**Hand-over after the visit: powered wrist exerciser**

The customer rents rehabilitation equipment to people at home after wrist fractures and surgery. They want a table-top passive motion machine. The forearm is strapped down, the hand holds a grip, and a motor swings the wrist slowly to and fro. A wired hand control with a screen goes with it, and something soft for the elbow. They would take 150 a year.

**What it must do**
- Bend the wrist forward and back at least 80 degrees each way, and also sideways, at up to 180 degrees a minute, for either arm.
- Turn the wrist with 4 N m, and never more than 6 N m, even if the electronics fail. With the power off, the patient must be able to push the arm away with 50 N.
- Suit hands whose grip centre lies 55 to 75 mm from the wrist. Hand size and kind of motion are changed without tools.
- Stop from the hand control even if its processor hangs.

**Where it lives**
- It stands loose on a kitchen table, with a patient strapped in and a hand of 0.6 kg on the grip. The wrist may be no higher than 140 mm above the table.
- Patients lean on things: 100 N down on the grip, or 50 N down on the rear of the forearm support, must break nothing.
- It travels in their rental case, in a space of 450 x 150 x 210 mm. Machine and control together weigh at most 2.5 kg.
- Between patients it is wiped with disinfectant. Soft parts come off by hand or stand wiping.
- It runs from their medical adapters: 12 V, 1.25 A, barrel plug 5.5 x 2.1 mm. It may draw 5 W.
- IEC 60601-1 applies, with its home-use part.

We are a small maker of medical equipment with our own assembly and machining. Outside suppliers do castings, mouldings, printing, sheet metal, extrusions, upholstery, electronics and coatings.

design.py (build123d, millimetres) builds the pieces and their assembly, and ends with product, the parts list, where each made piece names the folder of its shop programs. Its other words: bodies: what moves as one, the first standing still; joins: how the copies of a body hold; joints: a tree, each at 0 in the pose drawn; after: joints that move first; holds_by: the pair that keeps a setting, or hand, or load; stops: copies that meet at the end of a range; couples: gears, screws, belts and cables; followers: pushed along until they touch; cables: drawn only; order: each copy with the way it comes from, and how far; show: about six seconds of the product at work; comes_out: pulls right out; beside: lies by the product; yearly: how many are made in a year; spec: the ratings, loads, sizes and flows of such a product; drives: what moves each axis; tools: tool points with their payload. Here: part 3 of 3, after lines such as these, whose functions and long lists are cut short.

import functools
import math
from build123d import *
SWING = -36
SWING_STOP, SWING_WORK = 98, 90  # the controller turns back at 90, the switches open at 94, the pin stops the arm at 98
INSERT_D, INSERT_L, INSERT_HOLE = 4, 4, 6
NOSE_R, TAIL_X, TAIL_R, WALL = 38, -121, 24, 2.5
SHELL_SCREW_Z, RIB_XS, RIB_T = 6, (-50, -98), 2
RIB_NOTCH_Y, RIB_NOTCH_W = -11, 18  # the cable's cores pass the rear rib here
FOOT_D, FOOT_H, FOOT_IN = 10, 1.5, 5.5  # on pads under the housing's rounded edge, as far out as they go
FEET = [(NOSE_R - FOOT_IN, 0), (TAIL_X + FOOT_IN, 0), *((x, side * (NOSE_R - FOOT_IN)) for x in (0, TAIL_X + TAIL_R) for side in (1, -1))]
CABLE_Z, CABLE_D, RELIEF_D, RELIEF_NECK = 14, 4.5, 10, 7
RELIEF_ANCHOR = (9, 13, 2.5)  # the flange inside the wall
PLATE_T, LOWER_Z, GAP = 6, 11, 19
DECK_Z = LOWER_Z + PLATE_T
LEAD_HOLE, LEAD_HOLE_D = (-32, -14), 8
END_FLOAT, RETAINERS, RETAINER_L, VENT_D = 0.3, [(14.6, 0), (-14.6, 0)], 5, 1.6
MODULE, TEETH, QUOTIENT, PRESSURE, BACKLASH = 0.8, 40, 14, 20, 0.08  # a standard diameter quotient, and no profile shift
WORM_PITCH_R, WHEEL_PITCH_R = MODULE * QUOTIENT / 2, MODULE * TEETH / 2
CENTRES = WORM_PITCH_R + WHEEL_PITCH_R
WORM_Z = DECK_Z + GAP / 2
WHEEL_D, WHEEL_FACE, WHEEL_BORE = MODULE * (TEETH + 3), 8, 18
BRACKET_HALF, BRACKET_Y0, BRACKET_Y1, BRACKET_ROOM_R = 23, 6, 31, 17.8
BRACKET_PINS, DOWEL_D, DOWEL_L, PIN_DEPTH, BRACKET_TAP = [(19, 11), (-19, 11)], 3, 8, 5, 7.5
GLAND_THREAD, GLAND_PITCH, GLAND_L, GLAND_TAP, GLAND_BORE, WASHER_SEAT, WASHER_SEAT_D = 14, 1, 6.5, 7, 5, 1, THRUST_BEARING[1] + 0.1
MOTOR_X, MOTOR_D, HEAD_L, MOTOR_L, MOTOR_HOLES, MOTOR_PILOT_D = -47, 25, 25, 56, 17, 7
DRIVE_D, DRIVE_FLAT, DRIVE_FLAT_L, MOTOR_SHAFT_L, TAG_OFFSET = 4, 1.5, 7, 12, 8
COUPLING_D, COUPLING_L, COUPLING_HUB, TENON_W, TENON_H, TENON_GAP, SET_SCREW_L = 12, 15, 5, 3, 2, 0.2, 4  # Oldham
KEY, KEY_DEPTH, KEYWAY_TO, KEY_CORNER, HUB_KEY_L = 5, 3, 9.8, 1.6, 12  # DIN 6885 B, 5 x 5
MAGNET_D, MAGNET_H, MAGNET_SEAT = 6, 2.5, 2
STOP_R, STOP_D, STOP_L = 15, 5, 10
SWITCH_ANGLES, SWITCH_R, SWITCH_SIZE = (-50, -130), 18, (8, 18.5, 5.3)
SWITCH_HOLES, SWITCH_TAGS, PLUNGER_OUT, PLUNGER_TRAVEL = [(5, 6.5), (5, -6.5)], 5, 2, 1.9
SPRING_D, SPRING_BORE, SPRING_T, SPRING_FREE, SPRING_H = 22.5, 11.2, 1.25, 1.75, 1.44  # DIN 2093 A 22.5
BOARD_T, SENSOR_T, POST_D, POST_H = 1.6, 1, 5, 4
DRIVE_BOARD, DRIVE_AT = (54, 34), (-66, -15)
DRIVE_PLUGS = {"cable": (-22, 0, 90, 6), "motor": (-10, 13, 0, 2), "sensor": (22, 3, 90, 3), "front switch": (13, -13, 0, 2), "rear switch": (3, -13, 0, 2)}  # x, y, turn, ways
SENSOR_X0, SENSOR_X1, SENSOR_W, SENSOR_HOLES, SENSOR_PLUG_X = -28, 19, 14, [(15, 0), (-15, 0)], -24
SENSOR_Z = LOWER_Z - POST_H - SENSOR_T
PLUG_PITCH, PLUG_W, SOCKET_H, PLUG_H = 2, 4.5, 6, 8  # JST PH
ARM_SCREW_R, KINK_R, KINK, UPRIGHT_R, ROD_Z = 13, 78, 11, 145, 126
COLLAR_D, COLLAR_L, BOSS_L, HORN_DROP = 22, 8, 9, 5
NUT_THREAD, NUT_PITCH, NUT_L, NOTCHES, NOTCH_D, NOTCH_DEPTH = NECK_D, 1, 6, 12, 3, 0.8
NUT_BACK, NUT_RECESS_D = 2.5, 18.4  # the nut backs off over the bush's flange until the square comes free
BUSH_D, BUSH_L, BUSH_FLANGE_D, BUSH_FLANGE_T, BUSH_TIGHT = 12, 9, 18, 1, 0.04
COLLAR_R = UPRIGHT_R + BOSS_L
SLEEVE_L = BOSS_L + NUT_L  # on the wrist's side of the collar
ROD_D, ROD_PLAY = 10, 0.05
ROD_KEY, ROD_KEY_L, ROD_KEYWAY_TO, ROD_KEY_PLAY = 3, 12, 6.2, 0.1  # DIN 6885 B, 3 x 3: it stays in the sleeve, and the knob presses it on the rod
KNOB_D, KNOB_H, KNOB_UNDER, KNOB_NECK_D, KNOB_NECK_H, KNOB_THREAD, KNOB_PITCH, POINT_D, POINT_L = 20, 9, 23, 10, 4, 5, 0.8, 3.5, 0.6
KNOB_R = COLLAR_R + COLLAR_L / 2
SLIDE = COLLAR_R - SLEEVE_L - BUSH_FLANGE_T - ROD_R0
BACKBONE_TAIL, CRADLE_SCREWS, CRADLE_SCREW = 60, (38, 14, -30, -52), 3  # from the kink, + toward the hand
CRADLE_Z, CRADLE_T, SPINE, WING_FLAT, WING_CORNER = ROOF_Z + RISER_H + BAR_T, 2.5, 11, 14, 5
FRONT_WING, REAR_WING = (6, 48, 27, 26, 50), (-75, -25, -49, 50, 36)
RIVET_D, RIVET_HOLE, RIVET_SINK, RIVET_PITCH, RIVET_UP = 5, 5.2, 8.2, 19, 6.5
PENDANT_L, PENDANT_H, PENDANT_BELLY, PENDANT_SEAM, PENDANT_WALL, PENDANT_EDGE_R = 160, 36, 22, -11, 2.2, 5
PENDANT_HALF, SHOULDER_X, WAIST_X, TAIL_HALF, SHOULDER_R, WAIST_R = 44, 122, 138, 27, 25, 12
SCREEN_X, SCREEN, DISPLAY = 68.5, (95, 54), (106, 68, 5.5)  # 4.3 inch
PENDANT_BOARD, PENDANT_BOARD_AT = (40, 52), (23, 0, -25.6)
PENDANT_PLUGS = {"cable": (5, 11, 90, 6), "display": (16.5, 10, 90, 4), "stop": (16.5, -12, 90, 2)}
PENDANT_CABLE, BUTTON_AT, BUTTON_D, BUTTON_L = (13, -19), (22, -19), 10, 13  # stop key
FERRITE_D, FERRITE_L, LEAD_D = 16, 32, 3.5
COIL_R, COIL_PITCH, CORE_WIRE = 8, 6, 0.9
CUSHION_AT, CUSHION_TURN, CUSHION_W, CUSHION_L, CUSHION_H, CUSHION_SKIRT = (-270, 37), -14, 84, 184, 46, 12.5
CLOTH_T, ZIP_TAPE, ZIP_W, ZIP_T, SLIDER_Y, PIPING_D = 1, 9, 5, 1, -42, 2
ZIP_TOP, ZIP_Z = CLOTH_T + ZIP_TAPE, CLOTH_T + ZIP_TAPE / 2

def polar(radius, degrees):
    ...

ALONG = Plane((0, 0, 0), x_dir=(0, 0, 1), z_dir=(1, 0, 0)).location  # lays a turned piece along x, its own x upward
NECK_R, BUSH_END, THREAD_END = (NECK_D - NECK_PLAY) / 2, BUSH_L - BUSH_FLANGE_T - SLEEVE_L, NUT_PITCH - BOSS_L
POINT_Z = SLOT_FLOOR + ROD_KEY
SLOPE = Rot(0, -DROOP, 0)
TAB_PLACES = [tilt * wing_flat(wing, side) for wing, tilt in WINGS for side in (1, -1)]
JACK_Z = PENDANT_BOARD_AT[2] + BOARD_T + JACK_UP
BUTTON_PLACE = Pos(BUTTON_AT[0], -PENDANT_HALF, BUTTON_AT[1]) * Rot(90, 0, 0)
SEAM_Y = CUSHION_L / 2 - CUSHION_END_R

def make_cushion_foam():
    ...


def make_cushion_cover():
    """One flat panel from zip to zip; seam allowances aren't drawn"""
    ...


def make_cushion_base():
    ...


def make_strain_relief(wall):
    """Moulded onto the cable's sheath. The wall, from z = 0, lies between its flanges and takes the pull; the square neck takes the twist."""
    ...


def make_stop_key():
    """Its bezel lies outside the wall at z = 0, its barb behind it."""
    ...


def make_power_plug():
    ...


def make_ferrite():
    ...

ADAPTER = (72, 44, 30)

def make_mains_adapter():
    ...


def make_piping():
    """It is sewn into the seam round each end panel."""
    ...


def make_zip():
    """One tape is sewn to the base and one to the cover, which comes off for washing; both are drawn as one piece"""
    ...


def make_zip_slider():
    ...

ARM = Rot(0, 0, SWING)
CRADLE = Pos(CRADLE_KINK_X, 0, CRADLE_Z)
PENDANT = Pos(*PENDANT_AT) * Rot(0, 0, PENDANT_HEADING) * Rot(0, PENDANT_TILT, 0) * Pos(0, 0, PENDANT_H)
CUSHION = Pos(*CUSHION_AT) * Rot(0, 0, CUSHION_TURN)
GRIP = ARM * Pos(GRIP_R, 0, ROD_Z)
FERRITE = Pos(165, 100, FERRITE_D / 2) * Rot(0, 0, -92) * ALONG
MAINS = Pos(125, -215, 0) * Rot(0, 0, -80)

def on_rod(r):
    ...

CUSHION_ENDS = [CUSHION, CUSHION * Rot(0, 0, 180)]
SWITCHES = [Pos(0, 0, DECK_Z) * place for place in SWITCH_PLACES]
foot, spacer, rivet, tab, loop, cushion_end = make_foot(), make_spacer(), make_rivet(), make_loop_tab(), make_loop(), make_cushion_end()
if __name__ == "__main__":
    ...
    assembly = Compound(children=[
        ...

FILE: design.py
        PENDANT * BUTTON_PLACE * make_stop_key(),  # Stop key-1
        PENDANT * Pos(0, *PENDANT_CABLE) * ALONG * make_strain_relief(PENDANT_WALL),  # Pendant strain relief-1
        PENDANT * Pos(0, 0, JACK_Z) * ALONG * make_power_plug(),  # Power plug-1
        FERRITE * make_ferrite(),  # Ferrite-1
        MAINS * make_mains_adapter(),  # Mains adapter-1
        CUSHION * make_cushion_foam(),  # Cushion foam-1
        CUSHION * make_cushion_cover(),  # Cushion cover-1
        *[place * cushion_end for place in CUSHION_ENDS],  # Cushion end
        CUSHION * make_cushion_base(),  # Cushion base-1
        CUSHION * make_zip(),  # Zip-1
        CUSHION * Pos(CUSHION_W / 2 + ZIP_T, SLIDER_Y, ZIP_Z) * make_zip_slider(),  # Zip slider-1
        *[place * Pos(0, SEAM_Y) * make_piping() for place in CUSHION_ENDS],  # Piping
    ])


# ---------------------------------------------------------------- the product

def made(folder, material, finish, **more):
    return {"folder": folder, "material": material, "finish": finish, **more}


def bought(name, finish, material, grams, **more):
    return {"bought": name, "finish": finish, "material": material, "grams": grams, **more}


def thread(male, d, pitch, start, end):
    return {"male": male, "d": d, "pitch": pitch, "from": list(start), "to": list(end)}


def copies(name, first, last):
    return [f"{name}-{k}" for k in range(first, last + 1)]


def point(place, *local):
    return [round(v, 2) for v in (place * Pos(*local)).position]


def way(place, *local):
    return [round(v, 4) for v in ((place * Pos(*local)).position - place.position).normalized()]


def cable(d, finish, *stations, place=Location()):
    """Stations are (point, direction) in the coordinates of place."""
    return {"d": d, "finish": finish, "through": [["frame", point(place, *at), way(place, *toward)] for at, toward in stations]}


def put(names, source=None, travel=20, **more):
    return {"put": [names] if isinstance(names, str) else names, **({"from": list(source), "travel": travel} if source else {}), **more}


def each(names, source, travel=20):
    return [put(name, source, travel) for name in names]


UP, DOWN, AHEAD, BACK, LEFT, RIGHT = (0, 0, 1), (0, 0, -1), (1, 0, 0), (-1, 0, 0), (0, 1, 0), (0, -1, 0)
OUT, IN = way(ARM, *AHEAD), way(ARM, *BACK)
FACE, REVERSE = way(PENDANT, *UP), way(PENDANT, *DOWN)
BLACK, SHELL, CLOTH, STEEL_BLACK, ANODISED = "#26282c paint", "#26282c plastic", "#232428 fabric", "blackened steel", "#26282c anodised"
MOTOR = "geared DC motor 25 mm, 12 V 3 W, 200:1, 20 rpm, 0.45 N m"
SWITCH = "sealed long-stroke snap-action switch with pin plunger, two M3 holes, 12 V 2 A"
THRUST = "thrust ball bearing F4-10M, 4 x 10 x 4, static load 930 N"
OLDHAM = f"Oldham coupling {COUPLING_D} x {COUPLING_L}, bores {DRIVE_D}, 1 N m"
ZIP = "coil zip no. 5 with slider"
NUT_OPEN = 360 * NUT_BACK / NUT_PITCH


def coiled_cable():
    """From the housing's tail, round behind it, to the pendant's head."""
    guide = Edge.make_spline([Vector(*p) for p in ((-144, 4, 21), (-156, 24, 16), (-156, 56, 11), (-135, 92, 10.5), (-92, 110, 10.5), (-20, 98, 10.5),
                                                   (45, 74, 10.5), (86, 74, 10.5), (110, 102, 12), (120, 130, 22), (119, 160, 22))])
    count = 4 * round(guide.length / COIL_PITCH)
    turns = []
    for k in range(count + 1):
        along = guide % (k / count)
        side = along.cross(Vector(UP)).normalized()
        below, (c, s) = along.cross(side), tuple(polar(1, 90 * k))[:2]
        turns.append((guide @ (k / count) + (below * c - side * s) * COIL_R, (-below * s - side * c) * COIL_R + along * (COIL_PITCH / math.tau)))
    into = way(PENDANT, *AHEAD)
    return cable(CABLE_D, "black rubber", ((TAIL_X + WALL + RELIEF_ANCHOR[2], 0, CABLE_Z), BACK), ((TAIL_X - 6, 0, CABLE_Z), BACK), *turns,
                 (point(PENDANT, -8, *PENDANT_CABLE), into), (point(PENDANT, PENDANT_WALL + RELIEF_ANCHOR[2], *PENDANT_CABLE), into))


def plug_top(table, name, origin, aside=0):
    x, y, turn, _ = table[name]
    return Vector(*origin) + Vector(x, y, BOARD_T + PLUG_H) + polar(aside, turn)


def drive_plug(name, aside=0):
    return plug_top(DRIVE_PLUGS, name, (*DRIVE_AT, DECK_Z + POST_H), aside), DOWN


def cable_plug(aside):
    return drive_plug("cable", aside)[0] - Vector(0, 0, BOARD_T + 2 * PLUG_H), UP


def pendant_plug(name, aside=0):
    return plug_top(PENDANT_PLUGS, name, PENDANT_BOARD_AT, aside), DOWN


def cores(ways, colours=("red", "black", "white", "green", "blue", "yellow")):
    """The wires of a plug: how many pitches each lies from its middle, and its colour."""
    return [((ways - 1) / 2 - k, f"{colour} plastic") for k, colour in enumerate(colours[:ways])]


def switch_tag(index, k):
    return point(SWITCHES[index], SWITCH_SIZE[0] + 2.5, k * SWITCH_TAGS, SWITCH_SIZE[2] / 2), way(SWITCHES[index], *AHEAD)


TAG_X, BUTTON_TAG_Y = MOTOR_X - MOTOR_L - 2.5, BUTTON_L + 4 - PENDANT_HALF

THREAD_LOCKED = [(["Set screw-1"], "Coupling hub-1"), (["Set screw-2"], "Coupling hub-2"), (["Gland-1"], "Worm bracket-1"), (copies("Retaining screw", 1, 2), "Upper plate-1"),
                 (["Hub screw-1"], "Output shaft-1"), (copies("Arm screw", 1, 3), "Hub-1"), (["End screw-1"], "Rod-1"), (copies("Grip screw", 1, 2), "Grip core-1")]
COUPLING, COVER = [*copies("Coupling hub", 1, 2), "Coupling disc-1"], ["Cushion cover-1", *copies("Cushion end", 1, 2), *copies("Piping", 1, 2)]
PLUG_END = point(PENDANT, -28, 0, JACK_Z)

product = {
    "name": "Wrist mechanotherapy device",
    "yearly": 150,
    "pieces": {
        "Lower shell": made("lower_shell", "PA12", SHELL),
        "Upper shell": made("upper_shell", "PA12", SHELL),
        "Felt ring": made("felt_ring", "felt", "black felt"),
        "Riser gasket": made("riser_gasket", "foam", "black foam"),
        "Lower plate": made("lower_plate", "mild steel S235", "zinc steel"),
        "Upper plate": made("upper_plate", "mild steel S235", "zinc steel"),
        "Spacer": made("spacer", "aluminium 6061-T6", "aluminium"),
        "Worm bracket": made("worm_bracket", "aluminium 6061-T6", "aluminium",
                             threads=[thread(False, GLAND_THREAD, GLAND_PITCH, (-BRACKET_HALF, CENTRES, GAP / 2), (GLAND_TAP - BRACKET_HALF, CENTRES, GAP / 2))]),
        "Worm": made("worm", "alloy steel 42CrMo4", "steel"),
        "Gland": made("gland", "stainless steel 303", "stainless steel", threads=[thread(True, GLAND_THREAD, GLAND_PITCH, (0, 0, 0), (0, 0, GLAND_L))]),
        "Motor mount": made("motor_mount", "aluminium 6061-T6", "aluminium"),
        "Output shaft": made("output_shaft", "stainless steel 303", "stainless steel"),
        "Cam": made("cam", "stainless steel 303", "stainless steel"),
        "Pressure ring": made("pressure_ring", "stainless steel 303", "stainless steel"),
        "Drive board": made("drive_board", "FR4", "green"),
        "Sensor board": made("sensor_board", "FR4", "green"),
        "Hub": made("hub", "aluminium 6061-T6", ANODISED),
        "Hub cap": made("hub_cap", "aluminium 6061-T6", ANODISED),
        "Spring seat": made("spring_seat", "stainless steel 303", "stainless steel"),
        "Badge": made("badge", "aluminium 5052-H32", "aluminium"),
        "Arm": made("arm", "mild steel S235", BLACK),
        "Boss": made("boss", "mild steel S235", BLACK),
        "Sleeve": made("sleeve", "free-cutting steel 11SMnPb30", STEEL_BLACK, threads=[thread(True, NUT_THREAD, NUT_PITCH, (0, 0, -SLEEVE_L), (0, 0, THREAD_END)),
                       thread(False, KNOB_THREAD, KNOB_PITCH, (COLLAR_D / 2, 0, COLLAR_L / 2), (ROD_D / 2, 0, COLLAR_L / 2))]),
        "Ring nut": made("ring_nut", "free-cutting steel 11SMnPb30", STEEL_BLACK, threads=[thread(False, NUT_THREAD, NUT_PITCH, (0, 0, NUT_BACK), (0, 0, NUT_L))]),
        "Knob": made("knob", "aluminium 6061-T6", "aluminium",
                     threads=[thread(True, KNOB_THREAD, KNOB_PITCH, (0, 0, POINT_Z + POINT_L), (0, 0, KNOB_UNDER - KNOB_NECK_H - 2))]),
        "Rod": made("rod", "stainless steel 304", "stainless steel"),
        "End stop": made("end_stop", "stainless steel 303", "stainless steel"),
        "Yoke": made("yoke", "mild steel S235", BLACK),
        "Grip core": made("grip_core", "aluminium 6061-T6", ANODISED),
        "Grip foam": made("grip_foam", "foam", "#232428 foam"),
        "Strap lug": made("strap_lug", "PA12", SHELL),
        "Hand strap": made("hand_strap", "fabric", CLOTH),
        "Riser": made("riser", "aluminium 6061-T6", ANODISED),
        "Backbone": made("backbone", "mild steel S235", BLACK),
        "Cradle plate": made("cradle_plate", "aluminium 5052-H32", BLACK),
        "Cradle pad": made("cradle_pad", "foam", "#1e1f22 foam"),
        "Loop tab": made("loop_tab", "fabric", "#232428 plastic"),  # plastic-coated webbing: it stays riveted on, and is wiped
        "Loop": made("loop", "stainless spring steel 301", "stainless steel"),
        "Front strap": made("front_strap", "fabric", CLOTH),
        "Rear strap": made("rear_strap", "fabric", CLOTH),
        "Strap tip": made("strap_tip", "fabric", CLOTH),
        "Pendant base": made("pendant_base", "PA12", "#3a3a3e plastic"),
        "Pendant top": made("pendant_top", "PA12", "#3a3a3e plastic"),
        "Pendant board": made("pendant_board", "FR4", "green"),
        "Cushion foam": made("cushion_foam", "foam", "grey foam"),
        "Cushion cover": made("cushion_cover", "fabric", CLOTH),
        "Cushion end": made("cushion_end", "fabric", CLOTH),
        "Cushion base": made("cushion_base", "fabric", CLOTH),
        "Foot": {"bought": f"FOOT {FOOT_D}x{FOOT_H}"},
        "Insert": {"bought": f"INSERT M3x{INSERT_L}"},
        "Shell screw": {"bought": "ISO7045 M3x16"},
        "Chassis screw": {"bought": "ISO10642 M4x12"},
        "Bracket screw": {"bought": "ISO10642 M3x12"},
        "Set screw": {"bought": f"ISO4026 M3x{SET_SCREW_L}"},
        "Motor screw": {"bought": "ISO7380 M3x6"},
        "Mount screw": {"bought": "ISO4762 M3x8"},
        "Switch screw": {"bought": "ISO4762 M3x10"},
        "Board screw": {"bought": "ISO4762 M2.5x10"},
        "Sensor screw": {"bought": "ISO7045 M2.5x10"},
        "Arm screw": {"bought": "ISO10642 M4x12"},
        "Hub screw": {"bought": "ISO10642 M5x16"},
        "Grip screw": bought("raised countersunk socket screw M4x12, stainless", "stainless steel", "stainless steel 304", 1.5,
                             threads=[thread(True, 4, 0.7, (0, 0, -2.5), (0, 0, -12))]),
        "Retaining screw": bought(f"flanged button screw M3x{RETAINER_L}", "zinc steel", "steel", 0.6, threads=[thread(True, 3, 0.5, (0, 0, 0), (0, 0, -RETAINER_L))]),
        "End screw": {"bought": "ISO10642 M3x8", "finish": "stainless steel"},
        "Riser screw": {"bought": "ISO10642 M5x40"},
        "Cradle screw": {"bought": f"ISO10642 M{CRADLE_SCREW}x6"},
        "Pendant screw": {"bought": "ISO7045 M3x8"},
        "Pendant board screw": {"bought": "TAPPING 2.2x6.5"},
        "Rivet": bought(f"solid round-head rivet DIN 660 {RIVET_D}x8, its tail set countersunk (form B)", "chrome", "cold-heading steel C10C", 1.8, set=True),
        "Disc spring": bought(f"disc spring DIN 2093 A {SPRING_D} x {SPRING_BORE} x {SPRING_T}, free height {SPRING_FREE}", STEEL_BLACK, "spring steel", 2.9),
        "Stop pin": {"bought": f"ISO2338 {STOP_D}x{STOP_L}"},
        "Dowel": {"bought": f"ISO2338 {DOWEL_D}x{DOWEL_L}"},
        "Magnet": {"bought": f"MAGNET {MAGNET_D}x{MAGNET_H}"},  # magnetised across its diameter
        "Main bearing outer": {"bought": "BEARING 6801"},
        "Main bearing inner": {"bought": "BEARING 6801"},
        "Upper bearing outer": {"bought": "BEARING 6802"},
        "Upper bearing inner": {"bought": "BEARING 6802"},
        "Worm bearing outer": {"bought": "BEARING 686"},
        "Worm bearing inner": {"bought": "BEARING 686"},
        "Stop key": bought("snap-in latching push-button switch, 10 mm hole, 30 V 3 A", "red plastic", "PC", 3),
        "Thrust bearing shaft washer": bought(THRUST, "steel", "bearing steel 100Cr6", 0.9),  # drawn with the balls and their cage
        "Thrust bearing housing washer": bought(THRUST, "steel", "bearing steel 100Cr6", 0.6),
        "Worm wheel": bought(f"throated worm wheel CuSn12, module {MODULE}, {TEETH} teeth, {PRESSURE} degrees, no profile shift, for a single-start right-hand worm of pitch diameter "
                             f"{2 * WORM_PITCH_R:g} at {CENTRES:g} centres, {WHEEL_FACE} wide without hub, plain bore {WHEEL_BORE} H7", "bronze", "phosphor bronze", 40),
        "Coupling hub": bought(OLDHAM, "aluminium", "aluminium 6061-T6", 1.4,
                               threads=[thread(False, 3, 0.5, (COUPLING_D / 2, 0, COUPLING_HUB / 2), (DRIVE_D / 2, 0, COUPLING_HUB / 2))]),
        "Coupling disc": bought(OLDHAM, "black plastic", "acetal (POM)", 0.5),
        "Hub key": bought(f"parallel key DIN 6885 B {KEY}x{KEY}x{HUB_KEY_L}", "steel", "steel C45", 2.4),
        "Rod key": bought(f"parallel key DIN 6885 B {ROD_KEY}x{ROD_KEY}x{ROD_KEY_L}", "steel", "steel C45", 0.8),
        "Gearmotor": bought(MOTOR, "zinc steel", "steel", 98, threads=[thread(False, 3, 0.5, (0, y, 0), (0, y, -5)) for y in (MOTOR_HOLES / 2, -MOTOR_HOLES / 2)]),
        "Motor shaft": bought(MOTOR, "steel", "steel", 2),
        "Limit switch": bought(SWITCH, "black plastic", "PBT-GF30", 1),
        "Switch plunger": bought(SWITCH, "red plastic", "acetal (POM)", 0.02),
        "Board spacer": bought("self-retaining nylon spacer for M2.5, 5 x 4", "white plastic", "PA6", 0.1),
        **{f"{word}-way connector": bought(f"JST PH {ways}-way header with keyed plug, 2 A", "white plastic", "PA6", 0.15 * ways)
           for word, ways in (("Two", 2), ("Three", 3), ("Four", 4), ("Six", 6))},
        "Sensor connector": bought("JST SH 3-way header with keyed plug, 1 A", "white plastic", "PA6", 0.1),
        "Strain relief": bought("strain relief moulded on the coiled cable, for a 7 mm notch in a 2.5 mm wall", "black rubber", "TPE", 0.5),
        "Pendant strain relief": bought("strain relief moulded on the coiled cable, for a 7 mm notch in a 2.2 mm wall", "black rubber", "TPE", 0.5),
        "Lead grommet": bought("rubber grommet, 8 mm hole, 6 mm panel", "black rubber", "rubber", 0.4),
        "Bush": bought(f"steel-backed PTFE flanged bush {ROD_D} x {BUSH_D} x {BUSH_L}, flange {BUSH_FLANGE_D} x {BUSH_FLANGE_T}", "zinc steel", "steel", 3.2),
        "Display": bought("4.3 inch serial touch display module, 5 V 1.2 W", "#b9c4c8 glass", "glass", 62),
        "Power socket": bought("barrel socket 5.5 x 2.1 for boards, 24 V 3 A", "black plastic", "PBT-GF30", 1.5),
        "Power plug": bought("moulded barrel plug 5.5 x 2.1", "black rubber", "PVC", 4),
        "Ferrite": bought("moulded ferrite sleeve for a 3.5 mm lead", "black plastic", "PVC", 12),
        "Mains adapter": bought("medical plug-in mains adapter, class II, 12 V 1.25 A", "black plastic", "PC V0", 110),
        "Piping": bought("piping cord, 2 mm", CLOTH, "fabric", 0.3),
        "Zip": bought(ZIP, "black plastic", "PA6", 5),
        "Zip slider": bought(ZIP, "zinc steel", "zinc", 2),
    },
    "bodies": {
        "frame": [],
        "wheel": ["Worm wheel-1"],
        "arm": ["Output shaft-1", "Magnet-1", "Hub key-1", "Cam-1", "Pressure ring-1", "Main bearing inner-1", "Upper bearing inner-1",
                "Hub-1", "Arm-1", "Boss-1", *copies("Arm screw", 1, 3), "Hub cap-1", "Disc spring-1", "Spring seat-1", "Hub screw-1", "Badge-1"],
        "worm": ["Worm-1", *copies("Worm bearing inner", 1, 2), *copies("Thrust bearing shaft washer", 1, 2), *COUPLING, *copies("Set screw", 1, 2), "Motor shaft-1"],
        "front plunger": ["Switch plunger-1"],
        "rear plunger": ["Switch plunger-2"],
        "sleeve": ["Sleeve-1", "Bush-1", "Rod key-1"],
        "ring nut": ["Ring nut-1"],
        "knob": ["Knob-1"],
        "grip": ["Rod-1", "End stop-1", "Yoke-1", "Grip core-1", "Grip foam-1", "End screw-1", *copies("Grip screw", 1, 2)],
        "hand strap": ["Hand strap-1", *copies("Strap lug", 1, 2)],
    },
    "joins": [
        *[[foot, "Lower shell-1", "glue"] for foot in copies("Foot", 1, len(FEET))],
        *[[insert, "Upper shell-1", "press"] for insert in copies("Insert", 1, 4)],  # knurled inserts, set hot
        *[[insert, "Pendant top-1", "press"] for insert in copies("Insert", 5, 8)],
        ["Stop key-1", "Pendant base-1", "snap"],
        ["Felt ring-1", "Upper shell-1", "glue"], ["Lead grommet-1", "Lower plate-1", "snap"],
        ["Upper bearing outer-1", "Upper plate-1", "press"], ["Main bearing inner-1", "Output shaft-1", "press"],
        *[[f"Board spacer-{k}", screw, "press"] for k, screw in enumerate(copies("Board screw", 1, 4) + copies("Sensor screw", 1, 2), 1)],
        ["Boss-1", "Arm-1", "weld"], ["Rod-1", "Yoke-1", "weld"],  # TIG, from both sides; dressed flush under the ring nut, and round the tenon's head
        *[[ring, "Worm-1", "press"] for ring in copies("Worm bearing inner", 1, 2)],
        *[[pin, "Lower plate-1", "press"] for pin in ("Stop pin-1", "Dowel-1", "Dowel-2")],
        ["Magnet-1", "Output shaft-1", "glue"], ["Badge-1", "Hub cap-1", "glue"], ["Bush-1", "Sleeve-1", "press"],
        *[[screw, work, "glue"] for screws, work in THREAD_LOCKED for screw in screws],  # thread locker that lets go with a key
        ["Grip foam-1", "Grip core-1", "glue"],
        ["Cradle pad-1", "Cradle plate-1", "glue"],  # self-adhesive hook-and-loop tape: the pad peels off for cleaning and to reach the screws
        *[[part, "Drive board-1", "solder"] for part in (*copies("Two-way connector", 1, 3), "Three-way connector-1", "Six-way connector-1")],
        *[[part, "Pendant board-1", "solder"] for part in ("Two-way connector-4", "Four-way connector-1", "Six-way connector-2", "Power socket-1")],
        ["Sensor connector-1", "Sensor board-1", "solder"], ["Display-1", "Pendant top-1", "glue"],
        ["Power plug-1", "Power socket-1", "press"],  # plugged in by hand and held by the socket's spring
        # Each strap is folded back round the bars of its loops and closes on itself by hook and loop
        *[[strap, f"Loop-{k}", "tie"] for strap, loops in (("Front strap-1", (1, 2)), ("Rear strap-1", (3, 4))) for k in loops],
        *[["Hand strap-1", lug, "tie"] for lug in copies("Strap lug", 1, 2)],
        ["Strap tip-1", "Front strap-1", "sew"], ["Strap tip-2", "Rear strap-1", "sew"],
        *[[panel, "Zip-1", "sew"] for panel in ("Cushion base-1", *COVER[:3])],
        *[[trim, "Cushion cover-1", "sew"] for trim in COVER[1:]],
    ],
    "joints": [
        {"name": "swing", "type": "hinge", "on": "frame", "moves": "wheel", "at": [0, 0, WORM_Z], "axis": UP, "range": [-SWING_STOP - SWING, SWING_STOP - SWING]},
        # The shaft turns in the standing wheel only when the clutch slips: under overload, or when the arm is pushed back by hand.
        {"name": "clutch", "type": "hinge", "on": "wheel", "moves": "arm", "at": [0, 0, WORM_Z], "axis": UP, "range": [-SWING_STOP - SWING, SWING_STOP - SWING],
         "holds_by": ["Pressure ring-1", "Worm wheel-1"]},
        {"name": "worm", "type": "hinge", "on": "frame", "moves": "worm", "at": [0, CENTRES, WORM_Z], "axis": AHEAD},
        *[{"name": name, "type": "slide", "on": "frame", "moves": name, "at": point(place, 0, 0, SWITCH_SIZE[2] / 2), "axis": way(place, *AHEAD), "range": [0, PLUNGER_TRAVEL]}
          for name, place in zip(("front plunger", "rear plunger"), SWITCHES)],
        # With the ring nut backed off, the sleeve is pulled out of its square, turned a quarter and pushed home.
        {"name": "roll", "type": "turn-slide", "on": "arm", "moves": "sleeve", "at": point(on_rod(COLLAR_R), 0, 0, 0), "axis": OUT, "range": {"slide": [0, NUT_BACK]},
         "after": {"ring nut": NUT_OPEN, "roll.slide": NUT_BACK}, "holds_by": ["Sleeve-1", "Boss-1"]},
        {"name": "ring nut", "type": "screw", "on": "sleeve", "moves": "ring nut", "at": point(on_rod(UPRIGHT_R), 0, 0, 0), "axis": IN, "pitch": NUT_PITCH,
         "range": [0, NUT_OPEN], "holds_by": ["Ring nut-1", "Boss-1"]},
        {"name": "knob", "type": "screw", "on": "sleeve", "moves": "knob", "at": point(on_rod(KNOB_R), 0, 0, 0), "axis": UP, "pitch": KNOB_PITCH, "range": [0, 7 * 360],
         "comes_out": True},
        {"name": "slide", "type": "slide", "on": "sleeve", "moves": "grip", "at": point(on_rod(COLLAR_R), 0, 0, 0), "axis": OUT, "range": [0, SLIDE],
         "after": {"knob": 180}, "holds_by": ["Rod key-1", "Rod-1"]},
        {"name": "hand strap", "type": "hinge", "on": "grip", "moves": "hand strap", "at": point(GRIP, 0, 0, 0), "axis": UP, "holds_by": ["Strap lug-1", "Grip foam-1"]},
    ],
    "stops": [
        *[{"joint": joint, "at": end - SWING, "between": ["Cam-1", "Stop pin-1"]} for joint in ("swing", "clutch") for end in (-SWING_STOP, SWING_STOP)],
        {"joint": "ring nut", "at": NUT_OPEN, "between": ["Ring nut-1", "Bush-1"]},
        {"joint": "slide", "at": 0, "between": ["End stop-1", "Sleeve-1"]}, {"joint": "slide", "at": SLIDE, "between": ["Yoke-1", "Bush-1"]},
    ],
    "couples": [{"follows": "worm", "drive": "swing", "ratio": TEETH, "between": ["Worm-1", "Worm wheel-1"]}],
    "followers": [{"joint": name, "between": [f"Switch plunger-{k}", "Cam-1"], "toward": -1} for k, name in ((1, "front plunger"), (2, "rear plunger"))],
    # 20 rpm through 40:1 is 180 degrees a minute. At 0.16 A the gearmotor gives 0.3 N m, and the greased worm, at 35% or better, makes 4.2 or more of it.
    # The driver's fixed limit of 0.23 A spares the gearhead. The slip clutch, behind the worm and set to 5.2 N m, keeps the arm under 6 whatever the worm's efficiency (35 to 60%),
    # and with the power off 35 N on the arm's upright push it back by hand.
    "drives": [{"joint": "swing", "by": ["Gearmotor-1", "Motor shaft-1"], "rated": 4, "peak": 6, "speed": 3}],
    "tools": [{"on": "Grip core-1", "at": point(GRIP, 0, 0, 0), "payload_kg": 0.6}],
    # Rails: 12 V 1.25 A from the mains adapter, by the straight lead to the pendant board (resetting fuse 0.75 A, reverse diode);
    #   5 V 0.5 A from the pendant's converter, for its processor, buzzer and display (four-way lead);
    #   12 V motor rail, 0.25 A at most, through the stop key (two wires) and the coiled cable to the drive board;
    #   5 V 20 mA from the drive board's regulator, for the angle sensor and the current limit.
    # Coiled cable, six cores: motor rail, ground, two direction lines, angle (as a pulse width, which the drop along the ground core can't shift), motor current.
    # Gearmotor: H-bridge on the drive board, red and black wire. Angle sensor: three wires to the drive board, pin to pin: 1 red 5 V, 2 black ground, 3 white angle.
    # Display: four wires from the pendant board: 1 red 5 V, 2 white data out, 3 green data in, 4 black ground.
    # Limit switches: two wires each; each opens the direction line that leads outward. There is no brake.
    # The therapist sets each patient's range and force (1 to 4 N m) on the pendant. The arm reverses when the motor's current passes that force, or when the angle
    #   stops following the motor, as it does when the clutch slips. A touch anywhere on the screen stops the arm, and so does a lost angle pulse;
    #   if the processor hangs, its watchdog resets it and both direction lines fall low. The straps open with one hand.
    "cables": [
        coiled_cable(),
        cable(LEAD_D, "black rubber", (PLUG_END, way(PENDANT, *BACK)), ((153, 152, 10), (0.4, -1, -0.2)), (point(FERRITE, 0, 0, -FERRITE_L / 2), way(FERRITE, *UP)),
              (point(FERRITE, 0, 0, FERRITE_L / 2), way(FERRITE, *UP)), ((136, 2, 2), (-0.3, -1, 0)), ((118, -82, 2), (-0.1, -1, 0)), ((118, -150, 2), (0.05, -1, 0)),
              (point(MAINS, -12, 0, ADAPTER[2] / 2), way(MAINS, *AHEAD))),
        *[cable(CORE_WIRE, colour, ((TAIL_X + WALL + RELIEF_ANCHOR[2], 0.6 * k, CABLE_Z), AHEAD), ((-109.5, k - 2, 10), (0.6, -0.4, -0.8)),
                ((RIB_XS[-1], 1.6 * k + RIB_NOTCH_Y, 6.5), (1, -0.5, 0)), cable_plug(k * PLUG_PITCH)) for k, colour in cores(6)],
        *[cable(CORE_WIRE, colour, ((TAG_X, CENTRES - 1, WORM_Z + side * TAG_OFFSET), RIGHT), ((-107, 3, 29 + 3 * side), (0, -1, 0.1 - 0.2 * side)),
                ((-98, -6, 31.5 + side), (1, -0.1, 0.1)), ((-80 + side, -4.5 + side / 2, 35.2), (1, 0.5, 0)), drive_plug("motor", side))
          for side, colour in ((1, "red plastic"), (-1, "black plastic"))],
        *[cable(CORE_WIRE, colour, ((SENSOR_PLUG_X - 3.1, k, SENSOR_Z + SENSOR_T + 1.5), BACK), ((LEAD_HOLE[0] - k, -7, 6.5), RIGHT), ((LEAD_HOLE[0] - k, LEAD_HOLE[1], LOWER_Z), UP),
                ((LEAD_HOLE[0] - k, LEAD_HOLE[1], 28), UP), ((-38, -13 - k, 35), BACK), drive_plug("sensor", -k * PLUG_PITCH))
          for k, colour in cores(3)],
        *[cable(CORE_WIRE, "blue plastic", switch_tag(0, k), ((12, -31.5, 24 + k), (-1, -0.4, 0.2)), ((0, -33.7, 26 + k), BACK), ((-35, -32, 31 + k), (-1, 0.1, 0.2)),
                ((-48.5 + k, -29, 34.5), BACK), drive_plug("front switch", k)) for k in (1, -1)],
        *[cable(CORE_WIRE, "yellow plastic", switch_tag(1, k), ((-30, -25 + k, 27), (-1, 0.2, 0.6)), ((-48, -24 + k, 35), (-1, 0, 0.1)), ((-58.5 + k, -27, 35), (-1, -0.3, 0)),
                drive_plug("rear switch", k)) for k in (1, -1)],
        *[cable(CORE_WIRE, colour, ((PENDANT_WALL + RELIEF_ANCHOR[2], PENDANT_CABLE[0] + 0.6 * k, PENDANT_CABLE[1]), AHEAD), ((22, 11.5 + 1.5 * k, -10), AHEAD),
                pendant_plug("cable", k * PLUG_PITCH), place=PENDANT) for k, colour in cores(6)],
        *[cable(CORE_WIRE, colour, ((SCREEN_X - DISPLAY[0] * 0.1 - 3, PENDANT_PLUGS["display"][1] + k * PLUG_PITCH, -PENDANT_WALL - DISPLAY[2] - 2), BACK),
                ((45, 10 + k * PLUG_PITCH, -10), BACK), pendant_plug("display", k * PLUG_PITCH), place=PENDANT) for k, colour in cores(4, ("black", "green", "white", "red"))],
        *[cable(CORE_WIRE, "red plastic", ((BUTTON_AT[0] + 2 * k, BUTTON_TAG_Y, BUTTON_AT[1]), LEFT), ((30 + k, -17 - k, -11.5), (1, 0.6, 0.3)), pendant_plug("stop", -k), place=PENDANT)
          for k in (1, -1)],
    ],
    "order": [
        put("Lower plate-1"), put(["Stop pin-1", *copies("Dowel", 1, 2)], UP), put("Lead grommet-1", UP),
        put(copies("Spacer", 1, 4), UP), put(copies("Chassis screw", 1, 4), DOWN),
        {"group": "sensor board", "steps": [put("Sensor board-1"), put("Sensor connector-1", UP), put(copies("Sensor screw", 1, 2), DOWN), put(copies("Board spacer", 5, 6), UP)]},
        put("@sensor board", DOWN),
        # Thread, teeth and thrust bearings are packed with NLGI 2 synthetic gear grease; worm and wheel are meshed, and lowered together onto seat and dowels.
        {"group": "gears", "steps": [
            put("Output shaft-1"), put("Magnet-1", DOWN), put(["Main bearing outer-1", "Main bearing inner-1"], DOWN), put("Cam-1", UP, 40),
            put("Worm wheel-1", UP, 40), put("Pressure ring-1", UP, 30),
            {"group": "worm gear", "steps": [
                put("Worm bracket-1"),
                {"group": "worm", "steps": [put("Worm-1"), *[step for k, end in ((1, AHEAD), (2, BACK)) for step in (
                    put([f"Worm bearing outer-{k}", f"Worm bearing inner-{k}"], end, 25),
                    put([f"Thrust bearing shaft washer-{k}", f"Thrust bearing housing washer-{k}"], end))]]},
                put("@worm", BACK, 45), put("Gland-1", BACK)]},
            put("@worm gear", LEFT, 30)]},
        put("@gears", UP, 30),
        {"group": "motor", "steps": [put(["Gearmotor-1", "Motor shaft-1"]), put("Motor mount-1", AHEAD), put(copies("Motor screw", 1, 2), AHEAD), put(COUPLING, AHEAD),
                                     put("Set screw-1", UP)]},
        {"put": ["@motor"], "path": [[-6, 0, 0], [0, 0, 30]]}, put(copies("Mount screw", 1, 2), UP), put("Set screw-2", UP),
        *[put([f"Limit switch-{k}", f"Switch plunger-{k}"], way(place, *AHEAD), 2, path=[[2 * v for v in way(place, *AHEAD)], [0, 0, 30]]) for k, place in enumerate(SWITCHES, 1)],
        put(copies("Switch screw", 1, 4), UP),
        {"group": "drive board", "steps": [put("Drive board-1"), put([*copies("Two-way connector", 1, 3), "Three-way connector-1"], UP), put("Six-way connector-1", DOWN),
                                           put(copies("Board screw", 1, 4), UP), put(copies("Board spacer", 1, 4), DOWN)]},
        put("@drive board", UP, 30),
        {"group": "upper plate", "steps": [put("Upper plate-1"), put(["Upper bearing outer-1", "Upper bearing inner-1"], DOWN), put(copies("Retaining screw", 1, 2), DOWN)]},
        put("@upper plate", UP, 25), put([*copies("Chassis screw", 5, 8), *copies("Bracket screw", 1, 2)], UP),
        {"group": "upper shell", "steps": [put("Upper shell-1"), put(copies("Insert", 1, 4), DOWN), put("Felt ring-1", UP)]},
        put("@upper shell", UP, 45),
        put("Strain relief-1", DOWN),  # the finished cable is plugged in from below, through the lower plate's window
        {"group": "lower shell", "steps": [put("Lower shell-1"), put(copies("Foot", 1, len(FEET)), DOWN)]},
        put("@lower shell", DOWN, 30), put(copies("Shell screw", 1, 4), DOWN, 25),
        {"group": "riser", "steps": [put("Riser-1"), put("Riser gasket-1", DOWN)]},
        put("@riser", UP), put("Backbone-1", UP), put(copies("Riser screw", 1, 2), UP, 45),
        put("Hub key-1", UP), put("Hub-1", UP),
        {"group": "arm", "steps": [put("Arm-1"), put("Boss-1", UP)]},
        put("@arm", UP), put(copies("Arm screw", 1, 3), UP),
        # The hub's screw is turned in until a spring balance on the arm's upright shows the clutch's 5.2 N m; the badge seals the setting.
        put("Hub cap-1", UP), put("Disc spring-1", UP), put("Spring seat-1", UP), put("Hub screw-1", UP, 25), put("Badge-1", UP),
        put("Sleeve-1", OUT), put("Rod key-1", IN, 25), put("Ring nut-1", IN), put("Bush-1", IN),  # grease holds the key up until the rod is in
        {"group": "grip", "steps": [
            put("Yoke-1"), put("Rod-1", OUT),
            {"group": "handle", "steps": [put("Grip foam-1"), put("Grip core-1", UP, 110), put("Strap lug-1", UP), put("Strap lug-2", DOWN)]},
            put("@handle", IN, 40), put("Grip screw-1", UP), put("Grip screw-2", DOWN)]},
        {"put": ["@grip"], "path": [[25 * v for v in IN], [0, 0, 130]]},
        put("End stop-1", OUT), put("End screw-1", OUT), put("Knob-1", UP),
        {"group": "cradle", "steps": [
            put("Cradle plate-1"),
            *[step for k, place in enumerate(TAB_PLACES, 1) for step in (put(f"Loop-{k}", UP), put(f"Loop tab-{k}", in_place="threaded"),
                                                                         put(copies("Rivet", 2 * k - 1, 2 * k), way(place, *DOWN)))]]},
        put("@cradle", UP), put(copies("Cradle screw", 1, 2), UP), put(copies("Cradle screw", 3, 4), way(SLOPE, *UP)), put("Cradle pad-1", UP, 45),
        put("Front strap-1", in_place="threaded"), put("Rear strap-1", in_place="threaded"), put(copies("Strap tip", 1, 2), UP), put("Hand strap-1", in_place="threaded"),
        {"group": "pendant", "steps": [
            put("Pendant base-1"),
            {"group": "pendant board", "steps": [put("Pendant board-1"), put(["Two-way connector-4", "Four-way connector-1", "Six-way connector-2", "Power socket-1"], FACE)]},
            {"put": ["@pendant board"], "path": [[2 * v for v in FACE], [5 * v for v in way(PENDANT, *AHEAD)], [30 * v for v in FACE]]},
            put(copies("Pendant board screw", 1, 4), FACE), put("Stop key-1", way(PENDANT, *RIGHT)), put("Pendant strain relief-1", FACE),
            {"group": "pendant top", "steps": [put("Pendant top-1"), put(copies("Insert", 5, 8), REVERSE), put("Display-1", REVERSE)]},
            put("@pendant top", FACE), put(copies("Pendant screw", 1, 4), REVERSE, 30), put("Power plug-1", way(PENDANT, *BACK))]},
        put("@pendant", UP), put(["Ferrite-1", "Mains adapter-1"], UP),
        {"group": "cushion", "steps": [
            put("Cushion base-1"), put(["Zip-1", "Zip slider-1"], UP), put("Cushion foam-1", UP, 50),
            {"group": "cover", "steps": [put("Cushion cover-1"), *[put(f"Cushion end-{k}", way(place, *LEFT)) for k, place in enumerate(CUSHION_ENDS, 1)],
                                         put(copies("Piping", 1, 2), UP, 40)]},
            put("@cover", UP, 50)]},
        put("@cushion", UP),
    ],
    "show": [
        {"move": {"swing": 60 - SWING}, "seconds": 1.2}, {"move": {"swing": -SWING_WORK - SWING}, "seconds": 1.6}, {"move": {"swing": -SWING}, "seconds": 1},
        {"move": {"knob": 180, "ring nut": NUT_OPEN}, "seconds": 0.4}, {"move": {"roll.slide": NUT_BACK}, "seconds": 0.2}, {"move": {"roll.turn": 90, "slide": 25}, "seconds": 0.7},
        {"move": {"roll.slide": 0}, "seconds": 0.2}, {"move": {"knob": 0, "ring nut": 0}, "seconds": 0.4},
        {"move": {"swing": 30 - SWING}, "seconds": 0.5}, {"move": {"swing": 0}, "seconds": 0.8},
    ],
    "beside": ["Cushion base-1", "Cushion foam-1", "Zip-1", "Zip slider-1", *COVER],
    "spec": {
        "grams": 1900,  # an estimate: unit 1650, pendant 250
        "volts": 12, "watts": 5,
        "loads": [{"joint": "swing", "newton_metres": 4}, {"on": "Grip core-1", "newtons": 100, "way": DOWN, "at": point(GRIP, 0, 0, 0)},
                  {"on": "Cradle plate-1", "newtons": 50, "way": DOWN, "at": point(CRADLE * SLOPE, REAR_WING[2], 0, CRADLE_T)}],
    },
}
